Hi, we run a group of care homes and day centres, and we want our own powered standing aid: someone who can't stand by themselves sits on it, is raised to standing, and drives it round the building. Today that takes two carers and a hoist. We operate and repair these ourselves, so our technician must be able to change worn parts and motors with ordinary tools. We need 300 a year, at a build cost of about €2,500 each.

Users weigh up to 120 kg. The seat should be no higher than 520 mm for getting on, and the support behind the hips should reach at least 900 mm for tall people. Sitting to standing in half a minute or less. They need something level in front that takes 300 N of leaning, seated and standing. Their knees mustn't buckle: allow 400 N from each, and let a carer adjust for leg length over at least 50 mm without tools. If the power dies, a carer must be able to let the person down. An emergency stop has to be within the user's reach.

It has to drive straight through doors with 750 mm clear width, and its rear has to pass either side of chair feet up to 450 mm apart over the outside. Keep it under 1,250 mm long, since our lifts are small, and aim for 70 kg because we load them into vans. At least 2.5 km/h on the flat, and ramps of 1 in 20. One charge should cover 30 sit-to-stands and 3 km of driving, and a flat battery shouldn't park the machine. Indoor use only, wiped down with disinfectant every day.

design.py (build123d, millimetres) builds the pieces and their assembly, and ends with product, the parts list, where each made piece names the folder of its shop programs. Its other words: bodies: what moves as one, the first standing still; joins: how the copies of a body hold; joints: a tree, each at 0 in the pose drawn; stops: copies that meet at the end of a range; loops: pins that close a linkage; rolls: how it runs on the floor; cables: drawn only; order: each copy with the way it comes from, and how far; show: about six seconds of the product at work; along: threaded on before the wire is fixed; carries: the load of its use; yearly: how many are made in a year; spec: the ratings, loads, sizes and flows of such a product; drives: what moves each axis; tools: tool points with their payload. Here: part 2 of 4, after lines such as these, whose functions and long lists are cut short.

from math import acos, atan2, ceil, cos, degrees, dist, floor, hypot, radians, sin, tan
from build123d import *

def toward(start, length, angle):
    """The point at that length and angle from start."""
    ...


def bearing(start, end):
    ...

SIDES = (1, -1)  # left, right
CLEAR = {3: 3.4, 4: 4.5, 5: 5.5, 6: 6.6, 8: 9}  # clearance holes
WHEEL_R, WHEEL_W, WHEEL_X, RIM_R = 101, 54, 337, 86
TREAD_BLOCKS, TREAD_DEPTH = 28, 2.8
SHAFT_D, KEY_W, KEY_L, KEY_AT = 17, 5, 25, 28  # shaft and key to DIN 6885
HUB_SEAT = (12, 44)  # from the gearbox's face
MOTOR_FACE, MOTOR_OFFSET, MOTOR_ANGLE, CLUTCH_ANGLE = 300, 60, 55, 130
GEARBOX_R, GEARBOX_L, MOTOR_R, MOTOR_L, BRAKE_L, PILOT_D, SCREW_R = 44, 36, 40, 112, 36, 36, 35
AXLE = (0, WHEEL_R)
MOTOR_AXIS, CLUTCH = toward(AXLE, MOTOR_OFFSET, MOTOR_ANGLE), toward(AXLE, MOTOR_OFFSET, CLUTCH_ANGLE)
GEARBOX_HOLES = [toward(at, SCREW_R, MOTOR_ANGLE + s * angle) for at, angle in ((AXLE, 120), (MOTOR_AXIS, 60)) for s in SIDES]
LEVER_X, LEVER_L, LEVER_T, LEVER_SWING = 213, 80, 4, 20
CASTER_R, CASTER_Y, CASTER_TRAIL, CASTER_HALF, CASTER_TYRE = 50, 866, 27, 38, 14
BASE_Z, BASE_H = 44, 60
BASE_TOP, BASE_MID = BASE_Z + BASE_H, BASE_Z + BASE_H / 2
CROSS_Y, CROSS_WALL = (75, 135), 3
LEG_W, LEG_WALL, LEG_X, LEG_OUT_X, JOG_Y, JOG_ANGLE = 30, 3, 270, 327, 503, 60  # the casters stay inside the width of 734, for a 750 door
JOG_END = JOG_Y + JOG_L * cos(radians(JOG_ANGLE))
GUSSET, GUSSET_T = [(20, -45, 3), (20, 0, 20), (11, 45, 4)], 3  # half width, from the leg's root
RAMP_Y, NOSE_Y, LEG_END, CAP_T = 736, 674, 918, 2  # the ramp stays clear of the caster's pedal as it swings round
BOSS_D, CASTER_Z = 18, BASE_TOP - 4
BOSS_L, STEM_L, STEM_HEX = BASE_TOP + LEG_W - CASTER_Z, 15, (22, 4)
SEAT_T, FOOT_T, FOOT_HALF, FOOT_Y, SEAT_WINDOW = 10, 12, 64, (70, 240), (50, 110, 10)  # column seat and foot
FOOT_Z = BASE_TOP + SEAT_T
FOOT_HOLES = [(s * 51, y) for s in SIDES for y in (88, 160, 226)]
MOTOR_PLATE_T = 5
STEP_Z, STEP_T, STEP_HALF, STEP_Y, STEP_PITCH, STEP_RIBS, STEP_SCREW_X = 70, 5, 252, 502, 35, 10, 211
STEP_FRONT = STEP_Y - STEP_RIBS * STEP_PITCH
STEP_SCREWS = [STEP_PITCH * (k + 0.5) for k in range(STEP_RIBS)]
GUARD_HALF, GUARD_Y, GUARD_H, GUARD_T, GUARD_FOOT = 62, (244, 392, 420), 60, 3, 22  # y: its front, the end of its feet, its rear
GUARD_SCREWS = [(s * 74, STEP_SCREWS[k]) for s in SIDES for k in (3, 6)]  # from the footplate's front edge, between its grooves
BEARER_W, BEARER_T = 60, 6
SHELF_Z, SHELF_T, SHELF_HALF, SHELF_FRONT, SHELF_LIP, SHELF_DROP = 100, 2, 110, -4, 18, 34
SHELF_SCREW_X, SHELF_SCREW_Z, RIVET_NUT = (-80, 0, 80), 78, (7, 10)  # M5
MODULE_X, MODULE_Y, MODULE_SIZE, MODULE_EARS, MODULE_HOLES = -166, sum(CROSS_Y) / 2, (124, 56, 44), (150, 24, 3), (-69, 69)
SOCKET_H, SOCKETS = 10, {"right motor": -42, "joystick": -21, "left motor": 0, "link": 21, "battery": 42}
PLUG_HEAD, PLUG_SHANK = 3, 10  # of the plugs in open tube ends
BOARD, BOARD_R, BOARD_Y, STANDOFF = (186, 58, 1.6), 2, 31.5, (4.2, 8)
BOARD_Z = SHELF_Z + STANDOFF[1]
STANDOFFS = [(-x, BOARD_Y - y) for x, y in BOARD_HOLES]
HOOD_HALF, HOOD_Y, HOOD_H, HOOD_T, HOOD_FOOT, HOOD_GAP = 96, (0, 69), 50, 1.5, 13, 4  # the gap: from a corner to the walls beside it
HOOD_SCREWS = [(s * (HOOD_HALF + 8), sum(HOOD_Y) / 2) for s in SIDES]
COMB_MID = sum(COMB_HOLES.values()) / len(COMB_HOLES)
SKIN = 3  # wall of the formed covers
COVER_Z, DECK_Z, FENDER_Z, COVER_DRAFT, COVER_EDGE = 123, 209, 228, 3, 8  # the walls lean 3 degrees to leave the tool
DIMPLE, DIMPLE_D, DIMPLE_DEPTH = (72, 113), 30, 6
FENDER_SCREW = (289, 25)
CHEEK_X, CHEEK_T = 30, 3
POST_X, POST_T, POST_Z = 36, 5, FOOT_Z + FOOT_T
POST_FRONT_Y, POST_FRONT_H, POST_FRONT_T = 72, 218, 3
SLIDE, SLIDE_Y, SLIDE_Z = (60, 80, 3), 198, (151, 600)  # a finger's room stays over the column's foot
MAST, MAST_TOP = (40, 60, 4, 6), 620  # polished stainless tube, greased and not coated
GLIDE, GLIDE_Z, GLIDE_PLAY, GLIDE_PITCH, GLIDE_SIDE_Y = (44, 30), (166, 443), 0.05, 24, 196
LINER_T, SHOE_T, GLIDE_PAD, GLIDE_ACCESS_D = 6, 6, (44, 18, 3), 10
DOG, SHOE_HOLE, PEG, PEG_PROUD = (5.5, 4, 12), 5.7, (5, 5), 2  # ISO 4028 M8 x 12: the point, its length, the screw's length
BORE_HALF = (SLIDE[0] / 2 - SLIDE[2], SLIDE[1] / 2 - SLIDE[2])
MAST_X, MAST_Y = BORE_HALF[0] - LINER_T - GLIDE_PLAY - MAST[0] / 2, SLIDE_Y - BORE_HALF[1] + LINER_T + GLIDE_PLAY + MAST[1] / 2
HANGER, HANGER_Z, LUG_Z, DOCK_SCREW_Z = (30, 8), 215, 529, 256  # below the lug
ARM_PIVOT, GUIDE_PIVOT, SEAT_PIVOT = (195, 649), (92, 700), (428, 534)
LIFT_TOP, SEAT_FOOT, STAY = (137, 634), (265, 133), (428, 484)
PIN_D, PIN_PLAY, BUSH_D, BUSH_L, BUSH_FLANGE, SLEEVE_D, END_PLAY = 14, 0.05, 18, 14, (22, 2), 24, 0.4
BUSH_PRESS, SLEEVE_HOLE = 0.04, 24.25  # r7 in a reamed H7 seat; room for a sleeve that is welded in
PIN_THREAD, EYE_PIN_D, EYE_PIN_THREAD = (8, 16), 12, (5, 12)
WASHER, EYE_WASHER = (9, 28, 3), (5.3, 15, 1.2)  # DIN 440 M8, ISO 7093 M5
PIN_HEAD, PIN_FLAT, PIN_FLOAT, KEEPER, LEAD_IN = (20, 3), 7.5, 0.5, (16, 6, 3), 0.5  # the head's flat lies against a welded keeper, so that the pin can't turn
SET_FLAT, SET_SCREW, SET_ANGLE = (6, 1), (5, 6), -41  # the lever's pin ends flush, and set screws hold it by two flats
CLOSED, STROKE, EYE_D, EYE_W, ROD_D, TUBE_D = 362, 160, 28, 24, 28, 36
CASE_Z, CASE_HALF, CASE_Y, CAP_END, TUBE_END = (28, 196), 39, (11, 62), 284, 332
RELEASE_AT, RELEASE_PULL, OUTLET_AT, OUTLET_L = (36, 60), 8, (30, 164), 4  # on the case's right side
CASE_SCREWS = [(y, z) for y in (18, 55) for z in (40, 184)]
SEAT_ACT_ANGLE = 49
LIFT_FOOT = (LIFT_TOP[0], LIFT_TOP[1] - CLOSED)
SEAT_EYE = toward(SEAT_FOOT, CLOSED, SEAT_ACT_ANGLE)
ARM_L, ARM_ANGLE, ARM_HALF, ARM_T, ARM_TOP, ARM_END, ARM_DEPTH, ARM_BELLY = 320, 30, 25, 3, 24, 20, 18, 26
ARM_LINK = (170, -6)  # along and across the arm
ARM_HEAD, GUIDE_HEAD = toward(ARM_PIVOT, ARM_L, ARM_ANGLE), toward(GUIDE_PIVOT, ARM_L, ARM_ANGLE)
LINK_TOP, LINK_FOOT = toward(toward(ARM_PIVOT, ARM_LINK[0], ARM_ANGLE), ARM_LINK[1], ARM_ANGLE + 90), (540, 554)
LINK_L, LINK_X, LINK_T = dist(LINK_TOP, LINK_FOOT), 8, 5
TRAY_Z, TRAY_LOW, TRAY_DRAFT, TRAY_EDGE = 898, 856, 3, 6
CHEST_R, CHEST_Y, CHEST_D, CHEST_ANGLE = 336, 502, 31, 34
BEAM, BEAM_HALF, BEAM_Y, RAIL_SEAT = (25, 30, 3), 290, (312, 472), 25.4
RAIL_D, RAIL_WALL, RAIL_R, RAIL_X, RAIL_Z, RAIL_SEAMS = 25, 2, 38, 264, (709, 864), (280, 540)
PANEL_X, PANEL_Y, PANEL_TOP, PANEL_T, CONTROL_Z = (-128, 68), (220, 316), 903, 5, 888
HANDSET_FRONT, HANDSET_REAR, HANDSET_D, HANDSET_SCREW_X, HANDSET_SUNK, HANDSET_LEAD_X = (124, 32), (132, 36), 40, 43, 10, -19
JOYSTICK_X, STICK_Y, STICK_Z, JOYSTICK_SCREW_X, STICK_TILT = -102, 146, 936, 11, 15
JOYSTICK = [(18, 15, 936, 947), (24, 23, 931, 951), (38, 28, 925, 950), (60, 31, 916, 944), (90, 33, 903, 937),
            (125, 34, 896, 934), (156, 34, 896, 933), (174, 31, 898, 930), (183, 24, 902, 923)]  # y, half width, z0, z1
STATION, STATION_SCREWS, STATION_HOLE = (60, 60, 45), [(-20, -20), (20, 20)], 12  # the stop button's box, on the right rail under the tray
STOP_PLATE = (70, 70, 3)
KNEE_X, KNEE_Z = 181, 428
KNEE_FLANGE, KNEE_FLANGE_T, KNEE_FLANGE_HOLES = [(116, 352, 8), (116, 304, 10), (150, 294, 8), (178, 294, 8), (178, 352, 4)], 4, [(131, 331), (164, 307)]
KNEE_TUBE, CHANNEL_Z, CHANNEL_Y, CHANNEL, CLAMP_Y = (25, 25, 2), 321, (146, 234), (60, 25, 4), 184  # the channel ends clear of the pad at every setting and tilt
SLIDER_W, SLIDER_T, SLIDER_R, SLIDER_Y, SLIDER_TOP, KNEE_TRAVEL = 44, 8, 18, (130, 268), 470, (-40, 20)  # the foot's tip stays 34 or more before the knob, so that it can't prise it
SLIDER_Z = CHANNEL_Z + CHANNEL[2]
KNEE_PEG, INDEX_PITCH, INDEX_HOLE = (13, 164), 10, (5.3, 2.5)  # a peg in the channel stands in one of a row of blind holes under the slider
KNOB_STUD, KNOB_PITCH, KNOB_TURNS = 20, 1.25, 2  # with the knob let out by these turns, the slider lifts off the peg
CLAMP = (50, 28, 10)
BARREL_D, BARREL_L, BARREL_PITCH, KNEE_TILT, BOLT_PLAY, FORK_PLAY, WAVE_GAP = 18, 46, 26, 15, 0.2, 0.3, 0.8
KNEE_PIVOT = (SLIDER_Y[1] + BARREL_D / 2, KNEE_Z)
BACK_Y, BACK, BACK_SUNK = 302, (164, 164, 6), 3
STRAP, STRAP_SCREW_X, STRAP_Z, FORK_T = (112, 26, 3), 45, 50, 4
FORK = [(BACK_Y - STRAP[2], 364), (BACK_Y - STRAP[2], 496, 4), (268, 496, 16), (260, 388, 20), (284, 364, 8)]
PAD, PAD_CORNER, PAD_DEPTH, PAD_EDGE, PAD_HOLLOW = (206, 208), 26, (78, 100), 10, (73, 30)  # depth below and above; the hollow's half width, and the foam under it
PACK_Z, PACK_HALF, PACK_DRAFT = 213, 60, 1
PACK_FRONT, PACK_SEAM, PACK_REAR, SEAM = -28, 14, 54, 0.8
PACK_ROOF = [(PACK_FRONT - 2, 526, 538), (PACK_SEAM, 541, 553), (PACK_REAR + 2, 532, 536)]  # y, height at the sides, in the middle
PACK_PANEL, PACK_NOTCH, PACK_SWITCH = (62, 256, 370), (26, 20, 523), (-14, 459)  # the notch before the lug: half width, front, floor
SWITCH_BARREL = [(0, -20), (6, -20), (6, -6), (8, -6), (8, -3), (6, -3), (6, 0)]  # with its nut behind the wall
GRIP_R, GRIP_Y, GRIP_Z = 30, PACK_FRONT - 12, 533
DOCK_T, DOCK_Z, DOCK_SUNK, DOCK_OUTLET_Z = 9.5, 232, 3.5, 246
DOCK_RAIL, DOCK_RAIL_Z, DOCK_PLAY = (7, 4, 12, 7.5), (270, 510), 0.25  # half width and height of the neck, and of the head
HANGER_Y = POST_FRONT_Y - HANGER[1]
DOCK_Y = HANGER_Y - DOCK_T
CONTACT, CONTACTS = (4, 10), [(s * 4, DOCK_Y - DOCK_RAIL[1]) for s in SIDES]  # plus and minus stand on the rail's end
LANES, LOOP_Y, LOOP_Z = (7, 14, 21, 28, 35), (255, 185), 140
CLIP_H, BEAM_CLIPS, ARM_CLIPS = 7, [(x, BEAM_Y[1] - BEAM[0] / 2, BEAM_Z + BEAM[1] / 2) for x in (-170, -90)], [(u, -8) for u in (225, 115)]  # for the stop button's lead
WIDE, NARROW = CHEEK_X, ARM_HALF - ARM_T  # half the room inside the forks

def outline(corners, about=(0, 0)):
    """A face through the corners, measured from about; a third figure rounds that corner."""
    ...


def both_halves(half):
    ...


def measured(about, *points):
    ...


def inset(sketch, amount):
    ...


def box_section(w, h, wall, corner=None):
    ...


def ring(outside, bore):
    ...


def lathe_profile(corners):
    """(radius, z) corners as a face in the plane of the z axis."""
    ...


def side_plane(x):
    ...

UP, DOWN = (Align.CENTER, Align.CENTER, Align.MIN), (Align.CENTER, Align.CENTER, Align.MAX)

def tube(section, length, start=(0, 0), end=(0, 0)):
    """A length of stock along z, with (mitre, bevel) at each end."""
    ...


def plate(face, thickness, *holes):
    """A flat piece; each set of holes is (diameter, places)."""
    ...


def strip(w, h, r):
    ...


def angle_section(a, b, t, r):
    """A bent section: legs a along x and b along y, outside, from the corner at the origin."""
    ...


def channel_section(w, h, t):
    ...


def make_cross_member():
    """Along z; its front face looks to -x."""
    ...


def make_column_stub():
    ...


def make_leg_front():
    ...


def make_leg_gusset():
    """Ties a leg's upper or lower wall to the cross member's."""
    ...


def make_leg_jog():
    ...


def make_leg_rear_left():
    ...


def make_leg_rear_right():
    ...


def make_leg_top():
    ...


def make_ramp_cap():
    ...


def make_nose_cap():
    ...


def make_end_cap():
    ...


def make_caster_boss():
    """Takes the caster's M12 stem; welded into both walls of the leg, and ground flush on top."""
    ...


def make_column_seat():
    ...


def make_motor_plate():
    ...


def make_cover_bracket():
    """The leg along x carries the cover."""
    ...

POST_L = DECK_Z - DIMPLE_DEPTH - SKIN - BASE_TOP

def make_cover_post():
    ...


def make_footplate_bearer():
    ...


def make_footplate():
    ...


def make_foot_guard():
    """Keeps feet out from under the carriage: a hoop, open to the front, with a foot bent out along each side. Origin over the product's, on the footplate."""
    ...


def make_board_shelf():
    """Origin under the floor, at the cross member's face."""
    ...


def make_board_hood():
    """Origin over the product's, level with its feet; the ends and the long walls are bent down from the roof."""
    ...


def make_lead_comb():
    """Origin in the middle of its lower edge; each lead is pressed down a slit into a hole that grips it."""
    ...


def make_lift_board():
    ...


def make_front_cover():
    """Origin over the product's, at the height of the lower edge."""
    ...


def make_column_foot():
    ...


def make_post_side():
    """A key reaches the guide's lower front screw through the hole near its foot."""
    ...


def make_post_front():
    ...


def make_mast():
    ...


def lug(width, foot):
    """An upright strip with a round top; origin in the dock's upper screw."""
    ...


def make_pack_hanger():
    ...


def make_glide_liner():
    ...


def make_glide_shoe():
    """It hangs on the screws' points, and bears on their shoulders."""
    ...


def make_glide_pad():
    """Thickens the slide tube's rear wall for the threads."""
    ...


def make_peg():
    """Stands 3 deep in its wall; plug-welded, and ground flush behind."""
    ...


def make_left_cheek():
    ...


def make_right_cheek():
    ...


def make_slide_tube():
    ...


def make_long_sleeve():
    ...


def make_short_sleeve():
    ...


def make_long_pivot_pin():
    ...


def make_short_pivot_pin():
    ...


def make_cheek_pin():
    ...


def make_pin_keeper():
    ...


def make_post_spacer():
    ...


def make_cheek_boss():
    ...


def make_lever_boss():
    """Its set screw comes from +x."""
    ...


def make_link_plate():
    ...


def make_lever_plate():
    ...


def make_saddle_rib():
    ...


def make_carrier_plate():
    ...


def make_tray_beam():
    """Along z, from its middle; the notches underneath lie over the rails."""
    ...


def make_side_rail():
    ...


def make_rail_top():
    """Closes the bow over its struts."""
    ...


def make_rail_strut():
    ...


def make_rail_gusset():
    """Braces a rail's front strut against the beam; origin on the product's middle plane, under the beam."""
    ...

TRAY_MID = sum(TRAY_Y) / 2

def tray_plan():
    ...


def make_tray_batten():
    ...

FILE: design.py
def chest_form():
    """The bolster as a solid; origin in its middle, level with the tray's top."""
    with BuildPart() as form:
        start = toward((0, CHEST_R), CHEST_R, -90 - CHEST_ANGLE)
        way = toward((0, 0), 1, -CHEST_ANGLE)
        with BuildSketch(Plane((*start, 0), x_dir=(0, 0, 1), z_dir=(*way, 0))) as section:
            Circle(CHEST_D / 2)
        revolve(section.sketch, Axis((0, CHEST_R, 0), (0, 0, 1)), 2 * CHEST_ANGLE)
        for s in SIDES:
            tip = Plane((s * start[0], start[1], 0), x_dir=(0, 0, 1), z_dir=(-s * way[0], -way[1], 0))
            with Locations(tip.location):
                Sphere(CHEST_D / 2, arc_size1=0, align=None)
    return form.part


def chest_groove():
    """Where the tray's edge lies in the bolster."""
    with BuildPart() as groove:
        extrude(Plane((0, TRAY_MID - CHEST_Y, TRAY_LOW - TRAY_Z)) * tray_plan(), TRAY_Z - TRAY_LOW, dir=(0, 0, 1), taper=TRAY_DRAFT)
    return groove.part


def make_chest_pad():
    with BuildPart() as piece:
        add(chest_form())
        add(chest_groove(), mode=Mode.SUBTRACT)
    return piece.part


# ---------------------------------------------------------------- knee supports

KNEE_ROOT = (CHANNEL_Y[0] + KNEE_TUBE[0] / 2, CHANNEL_Z + KNEE_TUBE[1] / 2)
KNEE_FLANGE_X = POST_X + POST_T + KNEE_FLANGE_T
KNEE_TUBE_X = KNEE_FLANGE_X + KNEE_FLANGE_T


def make_knee_seat():
    """Thickens the post's side for the knee arm's threads."""
    return plate(outline(KNEE_FLANGE, KNEE_ROOT), KNEE_FLANGE_T, (8, measured(KNEE_ROOT, *KNEE_FLANGE_HOLES)))


def make_knee_flange():
    return plate(outline(KNEE_FLANGE, KNEE_ROOT), KNEE_FLANGE_T, (CLEAR[8], measured(KNEE_ROOT, *KNEE_FLANGE_HOLES)))


def make_knee_tube():
    return tube(box_section(*KNEE_TUBE), KNEE_X - CHANNEL[0] / 2 - KNEE_TUBE_X)


def make_knee_channel():
    """Origin under the clamp screw's hole."""
    with BuildPart() as piece:
        extrude(Plane.XZ.offset(CLAMP_Y - CHANNEL_Y[0]) * channel_section(*CHANNEL), CHANNEL_Y[1] - CHANNEL_Y[0], dir=(0, 1, 0))
        Hole(CLEAR[8] / 2)
        with Locations((KNEE_PEG[0], KNEE_PEG[1] - CLAMP_Y)):
            Hole((PEG[0] + 0.1) / 2)
    return piece.part


SLOT_W = 8 + 2 * BOLT_PLAY
SLIDER_SLOT = [CLAMP_Y - SLIDER_Y[1] - KNEE_TRAVEL[1] + BOLT_PLAY, CLAMP_Y - SLIDER_Y[1] - KNEE_TRAVEL[0] - BOLT_PLAY]
INDEX_HOLES = [(KNEE_PEG[0], KNEE_PEG[1] - SLIDER_Y[1] - setting) for setting in range(KNEE_TRAVEL[0], KNEE_TRAVEL[1] + 1, INDEX_PITCH)]


def index_hole():
    """Above z = 0, with the drill's point."""
    r, depth = INDEX_HOLE[0] / 2, INDEX_HOLE[1]
    with BuildPart() as hole:
        revolve(lathe_profile([(0, 0), (r, 0), (r, depth), (0, depth + r * tan(radians(31)))]), Axis.Z)
    return hole.part


def make_knee_slider():
    """Origin at the outer corner of the bend; the foot runs to -y."""
    with BuildPart() as piece:
        section = angle_section(SLIDER_Y[1] - SLIDER_Y[0], SLIDER_TOP - SLIDER_Z, SLIDER_T, SLIDER_R)
        extrude(Plane((0, 0, 0), x_dir=(0, -1, 0), z_dir=(-1, 0, 0)) * section, SLIDER_W / 2, both=True)
        with BuildSketch() as slot:
            with Locations((0, sum(SLIDER_SLOT) / 2)):
                SlotCenterToCenter(SLIDER_SLOT[1] - SLIDER_SLOT[0], SLOT_W, rotation=90)
        extrude(slot.sketch, SLIDER_T, mode=Mode.SUBTRACT)
        with Locations(*INDEX_HOLES):
            add(index_hole(), mode=Mode.SUBTRACT)
    return piece.part


def make_knee_clamp():
    return plate(strip(*CLAMP[:2], 2), CLAMP[2], (8, [(0, 0)]))


def make_knee_barrel():
    with BuildPart() as piece:
        extrude(ring(BARREL_D, 8 + BOLT_PLAY), BARREL_L / 2, both=True)
    return piece.part


def make_knee_fork():
    """Origin at the pad's pivot; the slot below it limits the tilt."""
    half = KNEE_TILT - degrees(BOLT_PLAY / BARREL_PITCH)
    with BuildPart() as piece:
        add(plate(outline(FORK, KNEE_PIVOT), FORK_T, (8 + BOLT_PLAY, [(0, 0)])))
        extrude(arc_slot(BARREL_PITCH, half, SLOT_W), FORK_T, dir=(0, 0, 1), mode=Mode.SUBTRACT)
    return piece.part


def arc_slot(radius, half, width):
    with BuildSketch() as slot:
        with BuildLine(mode=Mode.PRIVATE) as middle:
            CenterArc((0, 0), radius, -90 - half, 2 * half)
        SlotArc(middle.edge(), width)
    return slot.sketch


def make_knee_strap():
    return plate(strip(*STRAP[:2], 10), STRAP[2], (CLEAR[5], [(s * STRAP_SCREW_X, 0) for s in SIDES]))


def make_knee_plate():
    return plate(strip(*BACK[:2], 8), BACK[2], (5, [(s * STRAP_SCREW_X, t * STRAP_Z) for s in SIDES for t in SIDES]))


PAD_PARTING = PAD_EDGE + 4


def make_knee_pad():
    """Origin in the middle of its back; y is up, z runs toward the shin."""
    mouth, foam = PAD_HOLLOW
    hollows = [Plane.XZ.offset(-s * (PAD[1] / 2 + 2)) * outline(both_halves([(PAD[0], 150), (PAD[0], wing), (mouth, wing, 12), (mouth - 14, foam, 36)])) for s, wing in zip((-1, 1), PAD_DEPTH)]
    with BuildPart() as piece:
        plan = Plane.XY.offset(PAD_PARTING) * strip(*PAD, PAD_CORNER)
        extrude(plan, PAD_DEPTH[1], taper=2)
        extrude(plan, -PAD_PARTING, taper=2)
        loft(hollows, ruled=True, mode=Mode.SUBTRACT)
        walls = [f for f in piece.faces() if abs(f.normal_at().Z) < 0.05]
        fillet([e for f in walls for e in f.edges() if e.bounding_box().min.Z > PAD_PARTING + 1], PAD_EDGE)
        fillet(piece.faces().sort_by(Axis.Z)[0].edges(), PAD_EDGE)
        extrude(strip(BACK[0] + 1, BACK[1] + 1, 8), BACK_SUNK, taper=3, mode=Mode.SUBTRACT)
    return piece.part


# ---------------------------------------------------------------- bought units


def drafted(y):
    """How far the pack's walls have drawn in at y."""
    return abs(y - PACK_SEAM) * tan(radians(PACK_DRAFT))


def pack_form(under=0):
    """Origin over the product's, at the pack's foot."""
    roof, shoulder = [], PACK_FRONT + 6
    for y, sides, middle in PACK_ROOF:
        with BuildSketch(Plane.XZ.offset(-y)) as section:
            with BuildLine():
                half, floor_z, low, high = PACK_HALF + 2, under + drafted(y), sides - PACK_Z - under, middle - PACK_Z - under
                ThreePointArc((-half, low), (0, high), (half, low))
                Polyline((half, low), (half, floor_z), (-half, floor_z), (-half, low))
            make_face()
        roof.append(section.sketch)
    plan = [(PACK_HALF - drafted(PACK_REAR), PACK_REAR, 5), (PACK_HALF, PACK_SEAM), (PACK_HALF - drafted(shoulder), shoulder, 5), (36, PACK_FRONT, 60)]
    with BuildPart() as form:
        loft(roof, ruled=True)
        extrude(inset(outline(both_halves(plan)), under), 400, both=True, mode=Mode.INTERSECT)
    return form.part


def dock_rail(play=0):
    """The rail's section, seen from above."""
    neck, neck_h, head, head_h = DOCK_RAIL
    return outline(both_halves([(neck + play, DOCK_Y), (neck + play, DOCK_Y - neck_h + play), (head + play, DOCK_Y - neck_h + play), (head + play, DOCK_Y - head_h - play)]))


def switch_place():
    """On the pack's right wall; z runs out of it."""
    return Pos(drafted(PACK_SWITCH[0]) - PACK_HALF, *PACK_SWITCH) * Rot(0, 0, PACK_DRAFT) * Rot(0, -90, 0)


def make_battery_pack():
    """It rests on the upper end of the dock's rail, with its sockets over the two contacts"""
    half, front, floor_z = PACK_NOTCH
    with BuildPart() as unit:
        add(pack_form())
        # seam between the shells
        with Locations((0, PACK_SEAM, 0)):
            Box(4 * PACK_HALF, SEAM, 800, mode=Mode.SUBTRACT)
        add(pack_form(SEAM))
        # sunk panel, finger hold, notch before the dock's lug, groove for the rail
        with BuildSketch(Plane.XZ.offset(-PACK_FRONT)) as panel:
            with Locations((0, PACK_PANEL[2] - PACK_Z)):
                RectangleRounded(*PACK_PANEL[:2], 5)
            with Locations((0, PACK_PANEL[2] + 22 - PACK_Z)):
                Rectangle(PACK_PANEL[0], 2, mode=Mode.SUBTRACT)
        extrude(panel.sketch, 0.6, dir=(0, 1, 0), mode=Mode.SUBTRACT)
        with Locations(Location((0, GRIP_Y, GRIP_Z - PACK_Z), (2, 0, 0))):
            Cylinder(GRIP_R, 30, align=UP, mode=Mode.SUBTRACT)
        notch = outline(both_halves([(half, floor_z, 6), (half, floor_z + 50)]), (0, PACK_Z))
        extrude(Plane.XZ.offset(-front) * notch, 50, dir=(0, 1, 0), taper=-PACK_DRAFT, mode=Mode.SUBTRACT)
        extrude(dock_rail(DOCK_PLAY), DOCK_RAIL_Z[1] - PACK_Z, dir=(0, 0, 1), mode=Mode.SUBTRACT)
        with Locations(*[(*at, DOCK_RAIL_Z[1] - PACK_Z) for at in CONTACTS]):
            Cylinder((CONTACT[0] + 0.04) / 2, CONTACT[1] + 1, align=UP, mode=Mode.SUBTRACT)
        with Locations(Pos(0, 0, -PACK_Z) * switch_place()):
            add(make_pack_switch(), mode=Mode.SUBTRACT)
    return unit.part


def make_pack_switch():
    """A key switch, which also locks the pack on its rail; origin on the pack's wall."""
    with BuildPart() as unit:
        revolve(lathe_profile([*SWITCH_BARREL, (7, 0), (7, 3), (6, 6, 1), (0, 6)]), Axis.Z)
        with Locations((0, 0, 6)):
            Box(1.5, 7, 3, align=DOWN, mode=Mode.SUBTRACT)
    return unit.part


def make_dock_contact():
    """Origin where it leaves the rail."""
    r, length = CONTACT[0] / 2, CONTACT[1]
    with BuildPart() as unit:
        revolve(lathe_profile([(0, -8), (r + 0.5, -8), (r + 0.5, -5), (r, -5), (r, length, 1.5), (0, length)]), Axis.Z)
    return unit.part


def make_pack_dock():
    """Origin above the product's, level with its upper screw."""
    with BuildPart() as unit:
        extrude(Plane.XZ.offset(-HANGER_Y) * lug(HANGER[0], DOCK_Z), DOCK_T, dir=(0, -1, 0))
        extrude(Plane.XY.offset(DOCK_RAIL_Z[0] - LUG_Z) * dock_rail(), DOCK_RAIL_Z[1] - DOCK_RAIL_Z[0], dir=(0, 0, 1))
        with Locations(*[Location((0, DOCK_Y, z - LUG_Z), (90, 0, 0)) for z in (LUG_Z, DOCK_SCREW_Z)]):
            CounterBoreHole(CLEAR[5] / 2, 11 / 2, DOCK_SUNK)
        with Locations(*[(*at, DOCK_RAIL_Z[1] - LUG_Z) for at in CONTACTS]):
            add(make_dock_contact(), mode=Mode.SUBTRACT)
    return unit.part


def make_left_gearmotor():
    """Origin on the output's axis, in the mounting face; z runs outward. Motor and brake point inward, beside the freewheel's shaft."""
    motor, clutch = measured(AXLE, MOTOR_AXIS, CLUTCH)
    lever = LEVER_X - MOTOR_FACE
    with BuildPart() as unit:
        with BuildSketch():
            for end, width in ((motor, 2 * GEARBOX_R), (clutch, 36)):
                SlotCenterPoint((end[0] / 2, end[1] / 2), end, width)
        extrude(amount=-GEARBOX_L)
        fillet(unit.faces().sort_by(Axis.Z)[0].edges(), 3)
        Cylinder(PILOT_D / 2, MOTOR_PLATE_T + 2, align=UP)
        with Locations((*motor, -GEARBOX_L)):
            Cylinder(MOTOR_R, MOTOR_L, align=DOWN)
            Cylinder(MOTOR_R - 4, MOTOR_L + BRAKE_L, align=DOWN)
        with Locations((*clutch, -GEARBOX_L)):
            Cylinder(10, -lever - GEARBOX_L + 6, align=DOWN)
        extrude(Plane((*clutch, lever)) * ring(30, 12), LEVER_T / 2 + 0.2, both=True, mode=Mode.SUBTRACT)
        with Locations((0, 0, MOTOR_PLATE_T + 2)):
            Hole((SHAFT_D + 0.06) / 2, GEARBOX_L + 2)
        with Locations(*measured(AXLE, *GEARBOX_HOLES)):
            Hole(6 / 2, 14)
    return unit.part


def make_right_gearmotor():
    return mirror(make_left_gearmotor(), Plane.XY)


def make_wheel_shaft():
    r = SHAFT_D / 2
    with BuildPart() as unit:
        revolve(lathe_profile([(0, -28.8), (r, -28.8), (r, 7.2), (11, 7.2), (11, HUB_SEAT[0]), (r, HUB_SEAT[0]),
                               (r, HUB_SEAT[1] - 1), (6, HUB_SEAT[1] - 1), (6, HUB_SEAT[1] + 18), (0, HUB_SEAT[1] + 18)]), Axis.Z)
        with BuildSketch(side_plane(r - 3)):
            with Locations((0, KEY_AT)):
                SlotOverall(KEY_L, KEY_W, rotation=90)
        extrude(amount=4, mode=Mode.SUBTRACT)
    return unit.part


def make_shaft_key():
    with BuildPart() as unit:
        with BuildSketch(side_plane(SHAFT_D / 2 - 3)):
            SlotOverall(KEY_L, KEY_W, rotation=90)
        extrude(amount=KEY_W)
    return unit.part


def make_freewheel_lever():
    with BuildPart() as unit:
        with BuildSketch():
            Circle(12)
            add(outline([(-5, 0), (5, 0), (5, 55), (7, 60), (7, LEVER_L, 4), (-7, LEVER_L, 4), (-7, 60), (-5, 55)]))
            Circle(12.1 / 2, mode=Mode.SUBTRACT)
        extrude(amount=LEVER_T / 2, both=True)
    return unit.part


def make_wheel_hub():
    """Origin in the wheel's middle; z runs outward."""
    inner, outer = (MOTOR_FACE + z - WHEEL_X for z in HUB_SEAT)
    bore = (SHAFT_D + 0.04) / 2
    with BuildPart() as unit:
        revolve(lathe_profile([(bore, inner), (19, inner), (21, 9), (77, 12), (79, -24), (RIM_R, -24), (RIM_R, 27, 2), (79, 28, 3),
                               (73, 24), (28, 22), (25, 27, 2), (16, 27, 1), (15, outer), (bore, outer)]), Axis.Z)
        with BuildSketch():
            with PolarLocations(0, 3):
                add(outline([(30, 0, 14), (62, -40, 11), (76, 0, 50), (62, 40, 11)]))
        extrude(amount=30, mode=Mode.SUBTRACT)
        with Locations((SHAFT_D / 2, 0, outer)):
            Box(2 * 2.3, KEY_W, outer - inner, align=DOWN, mode=Mode.SUBTRACT)
    return unit.part


def make_tyre():
    half, pitch = WHEEL_W / 2, 360 / TREAD_BLOCKS
    with BuildPart() as unit:
        with BuildSketch(Plane.XZ):
            with BuildLine():
                ThreePointArc((WHEEL_R - 7, -half + 3), (WHEEL_R, 0), (WHEEL_R - 7, half - 3))
                Polyline((WHEEL_R - 7, half - 3), (WHEEL_R - 11, half), (RIM_R, half), (RIM_R, -half), (WHEEL_R - 11, -half), (WHEEL_R - 7, -half + 3))
            make_face()
        revolve(axis=Axis.Z)
        for s in SIDES:
            groove = outline([(x, s * z) for x, z in ((-10, 4), (0, 9), (10, 4), (10, 6), (1, 10.5), (1, 22), (-1, 22), (-1, 10.5), (-10, 6))])
            bed = Plane((WHEEL_R - TREAD_DEPTH, 0, 0), x_dir=(0, 1, 0), z_dir=(1, 0, s * 0.18))
            with PolarLocations(0, TREAD_BLOCKS, start_angle=(2 + s) * pitch / 4):
                add(Solid.extrude((bed * groove).face(), bed.z_dir * 6), mode=Mode.SUBTRACT)
    return unit.part


CASTER_AXLE = (CASTER_TRAIL, CASTER_R - CASTER_Z)


def make_caster_stem():
    with BuildPart() as unit:
        revolve(lathe_profile([(0, STEM_L), (6, STEM_L), (6, 0), (7, 0), (7, -26), (10, -26), (10, -31), (0, -31)]), Axis.Z)
        with BuildSketch():
            RegularPolygon(STEM_HEX[0] / 2, 6, major_radius=False)
        extrude(amount=-STEM_HEX[1])
    return unit.part


def make_caster_body():
    """Origin at the stem's shoulder; the wheels trail toward +y, under the brake pedal, which is drawn as part of it."""
    half = CASTER_HALF - CASTER_TYRE - 1
    with BuildPart() as unit:
        with BuildSketch(side_plane(0)):
            with Locations(CASTER_AXLE):
                Circle(CASTER_R - 2)
            add(outline([(-20, -8, 5), (30, -8), (30, -70), (-24, -70, 10)]))
        extrude(amount=half, both=True)
        with Locations((0, 0, -STEM_HEX[1] - 0.1)):
            Cylinder(17, 30, align=DOWN)
        extrude(side_plane(0) * outline([(52, -13), (66, -5, 6), (91, 0), (91, -4), (70, -11), (66, -25)]), half - 1, both=True)
        with Locations(*[Location((s * 12, -22, -22), (90, 0, 0)) for s in SIDES]):
            Hole(5 / 2, 4)
        revolve(lathe_profile([(0, 0), (7.03, 0), (7.03, -25.9), (10.1, -25.9), (10.1, -31.1), (0, -31.1)]), Axis.Z, mode=Mode.SUBTRACT)
        with Locations(Location((0, *CASTER_AXLE), (0, 90, 0))):
            Hole(10.06 / 2)
    return unit.part


def make_caster_wheels():
    inner, rim = CASTER_HALF - CASTER_TYRE, CASTER_R - 8
    half = [(0, CASTER_HALF + 2), (rim - 6, CASTER_HALF + 1), (rim, CASTER_HALF - 1), (rim, inner), (10, inner), (10, inner - 0.9), (5, inner - 0.9)]
    with BuildPart() as unit:
        revolve(lathe_profile(half + [(r, -z) for r, z in half[::-1]]), Axis.Z)
    return unit.part


def make_caster_tyre():
    half = CASTER_TYRE / 2
    with BuildPart() as unit:
        revolve(lathe_profile([(CASTER_R - 8, -half), (CASTER_R, -half, 3), (CASTER_R, half - 1, 5), (CASTER_R - 8, half - 1)]), Axis.Z)
    return unit.part


def make_actuator_case():
    """Origin in the rear eye; z runs along the screw, the motor lies toward +y."""
    with BuildPart() as unit:
        with BuildSketch(Plane.XY.offset(CASE_Z[0])):
            add(outline(both_halves([(CASE_HALF, CASE_Y[1], 5), (CASE_HALF, CASE_Y[0], 5), (25, CASE_Y[0]), (25, -19.5, 18)])))
        extrude(amount=CASE_Z[1] - CASE_Z[0])
        chamfer(unit.faces().sort_by(Axis.Z)[0].edges(), 3)
        extrude(Plane.XY.offset(CASE_Z[1]) * outline(both_halves([(29, CASE_Y[1] - 3, 8), (29, 20, 8)])), CAP_END - CASE_Z[1], dir=(0, 0, 1))
        fillet(unit.faces().sort_by(Axis.Z)[-1].edges(), 4)
        with Locations((0, 0, CASE_Z[1])):
            Cylinder(19.5, 50, align=UP)
        extrude(side_plane(0) * outline([(-EYE_D / 2, CASE_Z[0]), (-EYE_D / 2, -EYE_D / 2, 13), (EYE_D / 2, -EYE_D / 2, 13), (EYE_D / 2, CASE_Z[0])]), EYE_W / 2, both=True)
        with Locations(Rot(0, 90, 0)):
            Hole(EYE_PIN_D / 2)
        with Locations((0, 0, 100)):
            Cylinder(TUBE_D / 2, 150, align=UP, mode=Mode.SUBTRACT)
        # the case's screws on the left; the lead's outlet and the release's bore on the right
        with Locations(*[Location((CASE_HALF, *at), (0, 90, 0)) for at in CASE_SCREWS]):
            Hole(7 / 2, 2.5)
            with Locations((0, 0, -2.5)):
                Cone(2.8, 1.8, 1.8, align=UP)
        with Locations(Location((-CASE_HALF, *OUTLET_AT), (0, -90, 0))):
            Cone(5, 4, OUTLET_L, align=UP)
        with Locations(Location((-CASE_HALF, *RELEASE_AT), (0, -90, 0))):
            Hole(8.1 / 2, 20)
    return unit.part


def make_release_knob():
    """Pulled, it frees the screw from its lock, and the load sinks against a brake; origin on the case's side."""
    with BuildPart() as unit:
        revolve(lathe_profile([(0, -19), (4, -19), (4, 0), (6, 0), (5, 8), (11, 11), (11, 15, 2), (0, 15)]), Axis.Z)
    return unit.part


def make_actuator_tube():
    with BuildPart() as unit:
        extrude(Plane.XY.offset(100) * ring(TUBE_D, ROD_D + 0.1), TUBE_END - 100)
    return unit.part


def make_actuator_rod():
    """Origin in its eye."""
    with BuildPart() as unit:
        with Locations((0, 0, EYE_D / 2)):
            Cylinder(ROD_D / 2, CLOSED - 100 + EYE_D / 2, align=DOWN)
        chamfer(unit.edges().sort_by(Axis.Z)[-1], 1.5)
        with Locations(*[(s * (EYE_W / 2 + 5), 0, 0) for s in SIDES]):
            Box(10, ROD_D, 2 * EYE_D, mode=Mode.SUBTRACT)
        with Locations(Rot(0, 90, 0)):
            Hole(EYE_PIN_D / 2)
    return unit.part


def make_joystick_case():
    """Origin in the stick's pivot."""
    about, sections = (STICK_Y, STICK_Z), []
    for y, half, low, high in JOYSTICK:
        with BuildSketch(Plane.XZ.offset(STICK_Y - y)) as section:
            with Locations((0, (low + high) / 2 - STICK_Z)):
                RectangleRounded(2 * half, high - low, 0.42 * (high - low))
        sections.append(section.sketch)
    with BuildPart() as unit:
        loft(sections)
        extrude(side_plane(0) * outline([(60, 924), (88, 904, 30), (106, 865, 4), (178, 865, 6), (178, 915)], about), 26, both=True)
        extrude(side_plane(0) * outline([(170, 870), (PANEL_Y[0], 870), (PANEL_Y[0], 904, 3), (170, 920)], about), 20, both=True)
        revolve(lathe_profile([(0, -6), (21, -6), (21, 1, 2), (15, 4), (18, 7, 1), (14, 9), (0, 9)]), Axis.Z)
        revolve(lathe_profile([(0, 0), (4.5, 0), (9, 10), (0, 10)]), Axis.Z, mode=Mode.SUBTRACT)
        Sphere(7.05, mode=Mode.SUBTRACT)
        # keys, XLR charging socket in its recess, wells of the case's screws, the mount's screws, tapped holes
        with Locations(*[Location((x, y - STICK_Y, z - STICK_Z), (-13, 0, 0)) for x, y, z in ((0, 44, 947), (-12, 68, 940), (12, 68, 940), (0, 90, 935))]):
            Cylinder(7, 6)
        with Locations(Location((0, 97 - STICK_Y, 885 - STICK_Z), (114, 0, 0))):
            Box(34, 26, 8, mode=Mode.SUBTRACT)
            Cylinder(10, 24, mode=Mode.SUBTRACT)
            with Locations((0, 0, -12)):
                Cylinder(8, 7, align=UP)
                with PolarLocations(4, 3, start_angle=-90):
                    Cylinder(1.2, 8, align=UP, mode=Mode.SUBTRACT)
        with Locations(*[(s * 24.5, 115 - STICK_Y, 890 - STICK_Z) for s in SIDES]):
            Cylinder(3.5, 30, align=DOWN, mode=Mode.SUBTRACT)
        with Locations(*[Location((s * 20, 188 - STICK_Y, 908 - STICK_Z), (0, s * 90, 0)) for s in SIDES]):
            Cone(3.8, 2.4, 2, align=UP)
        with Locations(*[Location((s * JOYSTICK_SCREW_X, PANEL_Y[0] - STICK_Y, CONTROL_Z - STICK_Z), (-90, 0, 0)) for s in SIDES]):
            Hole(5 / 2, 12)
    return unit.part


def make_joystick_knob():
    with BuildPart() as unit:
        revolve(lathe_profile([(0, 0), (4, 0), (4, 14), (20, 14, 1), (7, 26, 4), (9, 40, 20), (7.5, 53, 3), (0, 53)]), Axis.Z)
        Sphere(7)
    return unit.part


def make_handset():
    """Origin in the middle of its back; z runs forward, y is up."""
    with BuildPart() as unit:
        loft([strip(*HANDSET_REAR, 3), Plane.XY.offset(HANDSET_D) * strip(*HANDSET_FRONT, 3)])
        fillet(unit.faces().sort_by(Axis.Z)[-1].edges(), 2)
        with Locations(*[(s * HANDSET_SCREW_X, 0, HANDSET_D) for s in SIDES]):
            CounterBoreHole(CLEAR[4] / 2, 8.5 / 2, HANDSET_SUNK)
        # seam of the back cover, and two slots in each end
        extrude(Plane.XY.offset(4) * (strip(140, 44, 0) - strip(HANDSET_REAR[0] - 2, HANDSET_REAR[1] - 2, 2.5)), 0.6, mode=Mode.SUBTRACT)
        with Locations(*[(s * HANDSET_REAR[0] / 2, y, 11) for s in SIDES for y in (1, 9)]):
            Box(6, 1.5, 8, mode=Mode.SUBTRACT)
        # one rectangular key and five round ones; the lead's ribbed sleeve
        top = (HANDSET_REAR[1] + HANDSET_FRONT[1]) / 4
        with Locations(Location((0, top, HANDSET_D / 2), (-87, 0, 0))):
            with Locations((-50, 0)):
                Box(15, 20, 2)
            with Locations((10, 0)), GridLocations(20, 0, 5, 1):
                Cylinder(7.5, 2)
        with Locations(Location((HANDSET_LEAD_X, -top + 2, HANDSET_D / 2), (90, 0, 0))):
            Cone(4, 2.8, 26, align=UP)
            for k in range(5):
                with Locations((0, 0, 3 + 5 * k)):
                    Cylinder(5 - 0.3 * k, 3, align=UP)
    return unit.part


def make_power_module():
    """Its base sheds heat into the cross member."""
    with BuildPart() as unit:
        Box(*MODULE_SIZE, align=UP)
        fillet(unit.edges().filter_by(Axis.Z), 6)
        fillet(unit.faces().sort_by(Axis.Z)[-1].edges(), 3)
        add(plate(strip(*MODULE_EARS[:2], 4), MODULE_EARS[2], (CLEAR[5], [(x, 0) for x in MODULE_HOLES])))
        with Locations(*[(x, 0, MODULE_SIZE[2]) for x in SOCKETS.values()]):
            Box(16, 28, SOCKET_H, align=UP)
    return unit.part


def make_stop_box():
    """Origin in the middle of its back, where the lead leaves; z runs toward the button."""
    with BuildPart() as unit:
        Box(*STATION, align=UP)
        fillet(unit.edges().filter_by(Axis.Z), 6)
        fillet(unit.faces().sort_by(Axis.Z)[-1].edges(), 3)
        Cylinder(STATION_HOLE / 2 - 0.5, STOP_PLATE[2] + 4, align=DOWN)
        with Locations(*[Location((*at, 0), (180, 0, 0)) for at in STATION_SCREWS]):
            Hole(4 / 2, 10)
    return unit.part


def make_stop_button():
    """Origin on the box's lid; it latches when struck, and is drawn at rest"""
    with BuildPart() as unit:
        revolve(lathe_profile([(0, 0), (15, 0), (15, 8), (11, 8), (11, 16), (20, 18), (20, 28, 4), (0, 30)]), Axis.Z)
    return unit.part


def make_tube_plug(w, h, wall):
    """Origin under its head; the ribs of its shank are left off."""
    with BuildPart() as unit:
        extrude(strip(w, h, 2 * wall), PLUG_HEAD)
        chamfer(unit.faces().sort_by(Axis.Z)[-1].edges(), 1.5)
        extrude(strip(w - 2 * wall, h - 2 * wall, wall), -PLUG_SHANK)
    return unit.part


def make_cable_holder():
    """Origin under its adhesive foot; the cables run along y, and snap in from the side."""
    with BuildPart() as unit:
        extrude(strip(20, 20, 3), 2)
        extrude(Plane.XZ * outline(both_halves([(5, 0), (5, LANES[-1] + 5, 4)])), 5, both=True)
        with Locations(*[Location((0, 0, z), (90, 0, 0)) for z in LANES]):
            Hole(5 / 2)
        with Locations(*[(5, 0, z) for z in LANES]):
            Box(10, 10, 3.4, mode=Mode.SUBTRACT)
    return unit.part


def make_lead_clip():
    """Origin under its adhesive foot; the lead runs along y."""
    with BuildPart() as unit:
        extrude(strip(14, 14, 2), 1.5)
        extrude(Plane.XZ * outline(both_halves([(4, 0), (4, CLIP_H + 3, 2)])), 4, both=True)
        with Locations(Location((0, 0, CLIP_H), (90, 0, 0))):
            Hole(4 / 2)
        with Locations((0, 0, CLIP_H)):
            Box(2.8, 10, 5, align=UP, mode=Mode.SUBTRACT)
    return unit.part


def make_star_knob():
    """Origin on its shoulder; the M8 stud points to -z."""
    with BuildPart() as unit:
        with BuildSketch(Plane.XY.offset(14)):
            Circle(25)
            with PolarLocations(28, 7):
                Circle(7, mode=Mode.SUBTRACT)
        extrude(amount=16)
        chamfer(unit.faces().sort_by(Axis.Z)[-1].edges(), 2)
        Cylinder(10, 14, align=UP)
        Cylinder(4, KNOB_STUD, align=DOWN)
    return unit.part


# ---------------------------------------------------------------- standard parts


def make_bush():
    """Origin under its flange."""
    with BuildPart() as unit:
        r, flange = (BUSH_D + BUSH_PRESS) / 2, BUSH_FLANGE[1]
        revolve(lathe_profile([(PIN_D / 2, flange), (BUSH_FLANGE[0] / 2, flange), (BUSH_FLANGE[0] / 2, 0), (r, 0),
                               (r, flange - BUSH_L + 0.5), (r - 0.5, flange - BUSH_L), (PIN_D / 2, flange - BUSH_L)]), Axis.Z)
    return unit.part


def make_washer(bore, outside, thickness):
    with BuildPart() as unit:
        extrude(ring(outside, bore), thickness)
    return unit.part


def screw(head, d, length, key):
    with BuildPart() as unit:
        revolve(lathe_profile([(0, -length), (d / 2 - 0.5, -length), (d / 2, 0.5 - length), (d / 2, 0), *head, (0, head[-1][1])]), Axis.Z)
        with BuildSketch(Plane.XY.offset(head[-1][1])):
            RegularPolygon(key / 2, 6, major_radius=False)
        extrude(amount=-0.55 * head[-1][1], mode=Mode.SUBTRACT)
    return unit.part


def make_button_screw(d, length):
    """ISO 7380."""
    r, h, key = {3: (2.85, 1.65, 2), 4: (3.8, 2.2, 2.5), 5: (4.75, 2.75, 3), 6: (5.25, 3.3, 4), 8: (7, 4.4, 5)}[d]
    return screw([(r, 0), (r, 0.15 * h), (0.9 * r, 0.4 * h), (0.7 * r, 0.75 * h), (0.46 * r, h)], d, length, key)


def make_cap_screw(d, length):
    """ISO 4762."""
    r, key = {4: (3.5, 3), 5: (4.25, 4), 8: (6.5, 6)}[d]
    return screw([(r, 0), (r, 0.9 * d), (0.9 * r, d)], d, length, key)


def make_set_screw(d, length, point=None):
    """ISO 4026, or with a dog point (diameter, length) ISO 4028; origin in its socket's face."""
    tip = [(point[0] / 2, -length), (point[0] / 2, point[1] - length), (d / 2, point[1] - length)] if point else [(0.38 * d, -length), (d / 2, 0.12 * d - length)]
    with BuildPart() as unit:
        revolve(lathe_profile([(0, -length), *tip, (d / 2, 0), (0, 0)]), Axis.Z)
        with BuildSketch():
            RegularPolygon(d / 4, 6, major_radius=False)
        extrude(amount=-0.45 * d, mode=Mode.SUBTRACT)
    return unit.part


def make_standoff():
    """Self-clinching; drawn without its flush head."""
    with BuildPart() as unit:
        extrude(ring(STANDOFF[0], 3), STANDOFF[1])
    return unit.part


def make_insert(d, length):
    with BuildPart() as unit:
        extrude(ring(d + 1, d), -length)
    return unit.part


def make_rivet_nut():
    """Flush; drawn without its small head and its bulge."""
    with BuildPart() as unit:
        extrude(ring(RIVET_NUT[0], 5), -RIVET_NUT[1])
    return unit.part

def make_lock_nut(d):
    """ISO 7040."""
    flats, h, over = {8: (13, 6.8, 9.2), 12: (18, 10.8, 14.4)}[d]
    with BuildPart() as unit:
        with BuildSketch():
            RegularPolygon(flats / 2, 6, major_radius=False)
        extrude(amount=h)
        with Locations((0, 0, h)):
            Cone(0.47 * flats, 0.4 * flats, over - h, align=UP)
        Hole(d / 2)
    return unit.part


# ---------------------------------------------------------------- places

X, Y, Z = (1, 0, 0), (0, 1, 0), (0, 0, 1)
NX, NY, NZ = (-1, 0, 0), (0, -1, 0), (0, 0, -1)


def place(origin, z=Z, x=None):
    """The piece's origin at origin, its z and x along these ways."""
    return Location(Plane(origin, x_dir=x or (X if abs(z[0]) < 0.9 else Y), z_dir=z))


def way(angle):
    """A direction in the side view."""
    return (0, *toward((0, 0), 1, angle))


def flat(s, x, thickness, at, angle=0):
    """A plate in the side view, on side s, with its inner face at x."""
    return place((x if s > 0 else -x - thickness, *at), X, way(angle))


def outward(s, x, at):
    return place((s * x, *at), (s, 0, 0))


def across(at, angle=0):
    return place((0, *at), X, way(angle))


def motor_place(s):
    return place((s * MOTOR_FACE, *AXLE), X, Y)


def wheel_place(s, x):
    return place((s * x, *AXLE), (s, 0, 0), way(-5))


def caster_place(s):
    return Pos(s * LEG_OUT_X, CASTER_Y, CASTER_Z)


def caster_axle(s):
    return caster_place(s) * place((0, *CASTER_AXLE), X)


def jog_way(s):
    return (s * sin(radians(JOG_ANGLE)), cos(radians(JOG_ANGLE)), 0)


LEG_JOG = {s: place((s * LEG_X, JOG_Y, BASE_MID), jog_way(s), (cos(radians(JOG_ANGLE)) * -s, sin(radians(JOG_ANGLE)), 0)) for s in SIDES}
LIFT_ACTUATOR = place((0, *LIFT_TOP), NZ, X)
SEAT_ACTUATOR = place((0, *SEAT_FOOT), way(SEAT_ACT_ANGLE), X)
LINK_ANGLE = bearing(LINK_TOP, LINK_FOOT)
SLIDE_TUBE = Pos(0, SLIDE_Y, SLIDE_Z[0])
SHOE_DEPTH = 2 * BORE_HALF[0] - MAST[0] - LINER_T - 2 * GLIDE_PLAY  # from the tube's wall to a shoe's running face
STOP_X = -RAIL_X - STOP_PLATE[2] / 2
ARM_CLIP_AT = [(-ARM_HALF, *toward(toward(ARM_PIVOT, u, ARM_ANGLE), v, ARM_ANGLE + 90)) for u, v in ARM_CLIPS]
COMB_Y = HOOD_Y[1] - HOOD_T
STEP_HOLES = [(s * STEP_SCREW_X, STEP_FRONT + y) for s in SIDES for y in STEP_SCREWS]
KNEE_BOLTS = [(KNEE_PIVOT[0], KNEE_Z - k * BARREL_PITCH) for k in (0, 1)]
FORK_X = BARREL_L / 2 + FORK_PLAY + FORK_T
MODULE_FIXINGS = [(MODULE_X + x, MODULE_Y) for x in MODULE_HOLES]

# Headed pins in the order of their copies: place, the way to the keeper, the fork's body, the sleeve's body; PIVOTS adds half the fork's outer width and half its room
LONG_PIVOTS = [(ARM_PIVOT, 270, "carriage", "arm"), (ARM_HEAD, 90, "tray", "arm"), (GUIDE_PIVOT, 270, "carriage", "guide"), (GUIDE_HEAD, 90, "tray", "guide"), (SEAT_PIVOT, 270, "carriage", "saddle")]
SHORT_PIVOTS = [(LINK_TOP, ARM_ANGLE + 90, "arm", "link"), (LINK_FOOT, 270, "saddle", "link")]
PIVOTS = [(at, keeper, CHEEK_X + CHEEK_T, WIDE, *bodies) for at, keeper, *bodies in LONG_PIVOTS] + [(at, keeper, ARM_HALF, NARROW, *bodies) for at, keeper, *bodies in SHORT_PIVOTS]
EYE_PINS = [(at, 90, CHEEK_X + CHEEK_T, "carriage") for at in (LIFT_TOP, SEAT_FOOT)] + [(LIFT_FOOT, 270, POST_X + POST_T, "frame")]
KEEPER_R = PIN_FLAT + 0.3 + KEEPER[1] / 2
EYE_ENDS = [(1, half + PIN_FLOAT, at) for at, _, half, _ in EYE_PINS] + [(s, CHEEK_X + CHEEK_T, STAY) for s in SIDES]  # where an M5 screw and its washer sit


def linkage(stroke):
    """At that stroke of the saddle's actuator: how far the actuator, the saddle lever, the arm and the link have turned."""
    def meet(a, ra, b, rb, hand):
        d = dist(a, b)
        return toward(a, ra, bearing(a, b) + hand * degrees(acos((ra**2 + d**2 - rb**2) / (2 * ra * d))))

    eye = meet(SEAT_PIVOT, dist(SEAT_PIVOT, SEAT_EYE), SEAT_FOOT, CLOSED + stroke, 1)
    lever = bearing(SEAT_PIVOT, eye) - bearing(SEAT_PIVOT, SEAT_EYE)
    foot = toward(SEAT_PIVOT, dist(SEAT_PIVOT, LINK_FOOT), bearing(SEAT_PIVOT, LINK_FOOT) + lever)
    top = meet(ARM_PIVOT, hypot(*ARM_LINK), foot, LINK_L, 1)
    return bearing(SEAT_FOOT, eye) - SEAT_ACT_ANGLE, lever, bearing(ARM_PIVOT, top) - bearing(ARM_PIVOT, LINK_TOP), bearing(top, foot) - LINK_ANGLE


ACTUATOR_TURN, LEVER_TURN, ARM_TURN, LINK_TURN = linkage(STROKE)

if __name__ == "__main__":
    leg_front, leg_jog, leg_top, ramp_cap, nose_cap, end_cap, caster_boss = make_leg_front(), make_leg_jog(), make_leg_top(), make_ramp_cap(), make_nose_cap(), make_end_cap(), make_caster_boss()
    leg_gusset, motor_plate, cover_bracket, cover_post, bearer = make_leg_gusset(), make_motor_plate(), make_cover_bracket(), make_cover_post(), make_footplate_bearer()
    wheel_shaft, shaft_key, lever, hub, tyre = make_wheel_shaft(), make_shaft_key(), make_freewheel_lever(), make_wheel_hub(), make_tyre()
    caster_stem, caster_body, caster_wheels, caster_tyre = make_caster_stem(), make_caster_body(), make_caster_wheels(), make_caster_tyre()
    post_side, link_plate, lever_plate, saddle_rib = make_post_side(), make_link_plate(), make_lever_plate(), make_saddle_rib()
    liner, shoe, glide_pad, peg = make_glide_liner(), make_glide_shoe(), make_glide_pad(), make_peg()
    long_sleeve, short_sleeve, long_pin, short_pin, cheek_pin, bush = make_long_sleeve(), make_short_sleeve(), make_long_pivot_pin(), make_short_pivot_pin(), make_cheek_pin(), make_bush()
    post_spacer, cheek_boss, lever_boss, keeper = make_post_spacer(), make_cheek_boss(), make_lever_boss(), make_pin_keeper()
    actuator_case, actuator_tube, actuator_rod, release_knob = make_actuator_case(), make_actuator_tube(), make_actuator_rod(), make_release_knob()
    carrier_plate, tray_beam, side_rail, rail_top, rail_strut, batten = make_carrier_plate(), make_tray_beam(), make_side_rail(), make_rail_top(), make_rail_strut(), make_tray_batten()
    knee_seat, knee_flange, knee_tube, knee_channel = make_knee_seat(), make_knee_flange(), make_knee_tube(), make_knee_channel()
    knee_slider, knee_clamp, knee_barrel = make_knee_slider(), make_knee_clamp(), make_knee_barrel()
    knee_fork, knee_strap, knee_plate, knee_pad, star_knob = make_knee_fork(), make_knee_strap(), make_knee_plate(), make_knee_pad(), make_star_knob()
    rail_gusset, cable_holder, lead_clip, standoff, dock_contact = make_rail_gusset(), make_cable_holder(), make_lead_clip(), make_standoff(), make_dock_contact()
    m3x6, m4x8, m4x10, m5x8, m5x10, m5x12 = (make_button_screw(*size) for size in ((3, 6), (4, 8), (4, 10), (5, 8), (5, 10), (5, 12)))
    m6x16, m8x12, m8x16 = (make_button_screw(*size) for size in ((6, 16), (8, 12), (8, 16)))
    m4x35, m5x40, m8x20, m8x70 = (make_cap_screw(*size) for size in ((4, 35), (5, 40), (8, 20), (8, 70)))
    pivot_washer, eye_washer, wave_washer, washer_5, washer_8, washer_12 = (make_washer(*size) for size in (WASHER, EYE_WASHER, (8.4, 16, 0.5), (5.3, 10, 1), (8.4, 16, 1.6), (13, 24, 2.5)))
    nut_8, nut_12, rivet_nut, beam_plug = make_lock_nut(8), make_lock_nut(12), make_rivet_nut(), make_tube_plug(*BEAM)
    tray_insert, glide_screw, set_screw = make_insert(5, 8), make_set_screw(8, DOG[2], DOG[:2]), make_set_screw(*SET_SCREW)

    assembly = Compound(children=[
        place((-MOTOR_FACE, sum(CROSS_Y) / 2, BASE_MID), X, Y) * make_cross_member(),  # Cross member-1
        place((0, CROSS_Y[1], BASE_MID), Y) * make_column_stub(),  # Column stub-1
        place((0, FOOT_Y[1], BASE_MID), Y) * make_tube_plug(BASE_H, BASE_H, CROSS_WALL),  # Stub plug-1
        *[place((s * LEG_X, CROSS_Y[1], BASE_MID), Y, (s, 0, 0)) * leg_front for s in SIDES],  # Leg front
        *[Pos(s * LEG_X, CROSS_Y[1], z) * leg_gusset for z in (BASE_TOP, BASE_Z - GUSSET_T) for s in SIDES],  # Leg gusset
        *[LEG_JOG[s] * leg_jog for s in SIDES],  # Leg jog
        place((LEG_OUT_X, JOG_END, BASE_MID), Y, NX) * make_leg_rear_left(),  # Leg rear left-1
        place((-LEG_OUT_X, JOG_END, BASE_MID), Y, NX) * make_leg_rear_right(),  # Leg rear right-1
        *[place((s * LEG_OUT_X, NOSE_Y, BASE_TOP + LEG_W / 2), Y, NX) * leg_top for s in SIDES],  # Leg top
        *[place((s * LEG_OUT_X, RAMP_Y, BASE_MID), way(-45)) * ramp_cap for s in SIDES],  # Ramp cap
        *[place((s * LEG_OUT_X, NOSE_Y, BASE_TOP + LEG_W / 2), way(135)) * nose_cap for s in SIDES],  # Nose cap
        *[place((s * LEG_OUT_X, LEG_END, BASE_TOP + LEG_W / 2), Y) * end_cap for s in SIDES],  # End cap
        *[place((s * LEG_OUT_X, CASTER_Y, CASTER_Z), NZ) * caster_boss for s in SIDES],  # Caster boss
        Pos(0, sum(FOOT_Y) / 2, BASE_TOP) * make_column_seat(),  # Column seat-1
        *[flat(s, MOTOR_FACE, MOTOR_PLATE_T, AXLE) * motor_plate for s in SIDES],  # Motor plate
        *[place((s * MOTOR_FACE, FENDER_SCREW[1], FENDER_Z - SKIN), (0, -s, 0), (-s, 0, 0)) * cover_bracket for s in SIDES],  # Cover bracket
        *[Pos(s * DIMPLE[0], DIMPLE[1], BASE_TOP + POST_L) * cover_post for s in SIDES],  # Cover post
        *[place((s * (LEG_X - LEG_W / 2 - BEARER_W / 2), STEP_FRONT, STEP_Z - STEP_T - BEARER_T / 2), Y, (s, 0, 0)) * bearer for s in SIDES],  # Footplate bearer
        Pos(0, STEP_FRONT, STEP_Z - STEP_T) * make_footplate(),  # Footplate-1
        *[Pos(*at, STEP_Z) * m4x10 for at in STEP_HOLES],  # Footplate screw
        Pos(0, 0, STEP_Z) * make_foot_guard(),  # Foot guard-1
        *[Pos(x, STEP_FRONT + y, STEP_Z + GUARD_T) * m5x8 for x, y in GUARD_SCREWS],  # Guard screw
        Pos(0, CROSS_Y[0], SHELF_Z) * make_board_shelf(),  # Board shelf-1
        *[at * rivet_nut for at in [place((x, CROSS_Y[0], SHELF_SCREW_Z), NY) for x in SHELF_SCREW_X] + [Pos(*at, BASE_TOP) for at in MODULE_FIXINGS]],  # Rivet nut
        *[place((x, CROSS_Y[0] - SHELF_T, SHELF_SCREW_Z), NY) * m5x12 for x in SHELF_SCREW_X],  # Shelf screw
        *[Pos(*at, SHELF_Z) * standoff for at in STANDOFFS],  # Standoff
        place((0, BOARD_Y, BOARD_Z), Z, NX) * make_lift_board(),  # Lift board-1
        *[Pos(*at, BOARD_Z + BOARD[2]) * m3x6 for at in STANDOFFS],  # Board screw
        place((COMB_MID, COMB_Y, SHELF_Z + SHELF_T), NY) * make_lead_comb(),  # Lead comb-1
        Pos(0, 0, SHELF_Z + SHELF_T) * make_board_hood(),  # Board hood-1
        *[Pos(*at, SHELF_Z + SHELF_T + HOOD_T) * m4x8 for at in HOOD_SCREWS],  # Hood screw
        Pos(MODULE_X, MODULE_Y, BASE_TOP) * make_power_module(),  # Power module-1
        *[Pos(*at, BASE_TOP + MODULE_EARS[2]) * m5x12 for at in MODULE_FIXINGS],  # Module screw
        motor_place(1) * make_left_gearmotor(),  # Left gearmotor-1
        motor_place(-1) * make_right_gearmotor(),  # Right gearmotor-1
        *[wheel_place(s, MOTOR_FACE) * wheel_shaft for s in SIDES],  # Wheel shaft
        *[place((s * LEVER_X, *CLUTCH), X, Y) * lever for s in SIDES],  # Freewheel lever
        *[outward(s, MOTOR_FACE + MOTOR_PLATE_T, at) * m6x16 for s in SIDES for at in GEARBOX_HOLES],  # Motor screw
        *[wheel_place(s, MOTOR_FACE + KEY_AT) * shaft_key for s in SIDES],  # Shaft key
        *[wheel_place(s, WHEEL_X) * hub for s in SIDES],  # Wheel hub
        *[place((s * WHEEL_X, *AXLE), (s, 0, 0), NZ) * tyre for s in SIDES],  # Tyre
        *[wheel_place(s, MOTOR_FACE + HUB_SEAT[1]) * washer_12 for s in SIDES],  # Axle washer
        *[wheel_place(s, MOTOR_FACE + HUB_SEAT[1] + 2.5) * nut_12 for s in SIDES],  # Axle nut
        *[caster_place(s) * caster_stem for s in SIDES],  # Caster stem
        *[caster_place(s) * caster_body for s in SIDES],  # Caster body
        *[caster_axle(s) * caster_wheels for s in SIDES],  # Caster wheels
        *[caster_axle(s) * Rot(turn, 0, 0) * Pos(0, 0, CASTER_HALF - CASTER_TYRE / 2) * caster_tyre for s in SIDES for turn in (0, 180)],  # Caster tyre
        Pos(0, 0, COVER_Z) * make_front_cover(),  # Front cover-1
        *[Pos(s * at[0], at[1], z) * m4x8 for at, z in ((FENDER_SCREW, FENDER_Z), (DIMPLE, DECK_Z - DIMPLE_DEPTH)) for s in SIDES],  # Cover screw
        Pos(0, sum(FOOT_Y) / 2, FOOT_Z) * make_column_foot(),  # Column foot-1
        *[Pos(*at, POST_Z) * m8x20 for at in FOOT_HOLES],  # Foot screw
        *[flat(s, POST_X, POST_T, LIFT_FOOT) * post_side for s in SIDES],  # Post side
        place((0, POST_FRONT_Y, POST_Z + POST_FRONT_H / 2), Y) * make_post_front(),  # Post front-1
        Pos(MAST_X, MAST_Y, POST_Z) * make_mast(),  # Mast-1
        place((0, POST_FRONT_Y, LUG_Z), NY) * make_pack_hanger(),  # Pack hanger-1
        flat(1, CHEEK_X, CHEEK_T, ARM_PIVOT) * make_left_cheek(),  # Left cheek-1
        flat(-1, CHEEK_X, CHEEK_T, ARM_PIVOT) * make_right_cheek(),  # Right cheek-1
        SLIDE_TUBE * make_slide_tube(),  # Slide tube-1
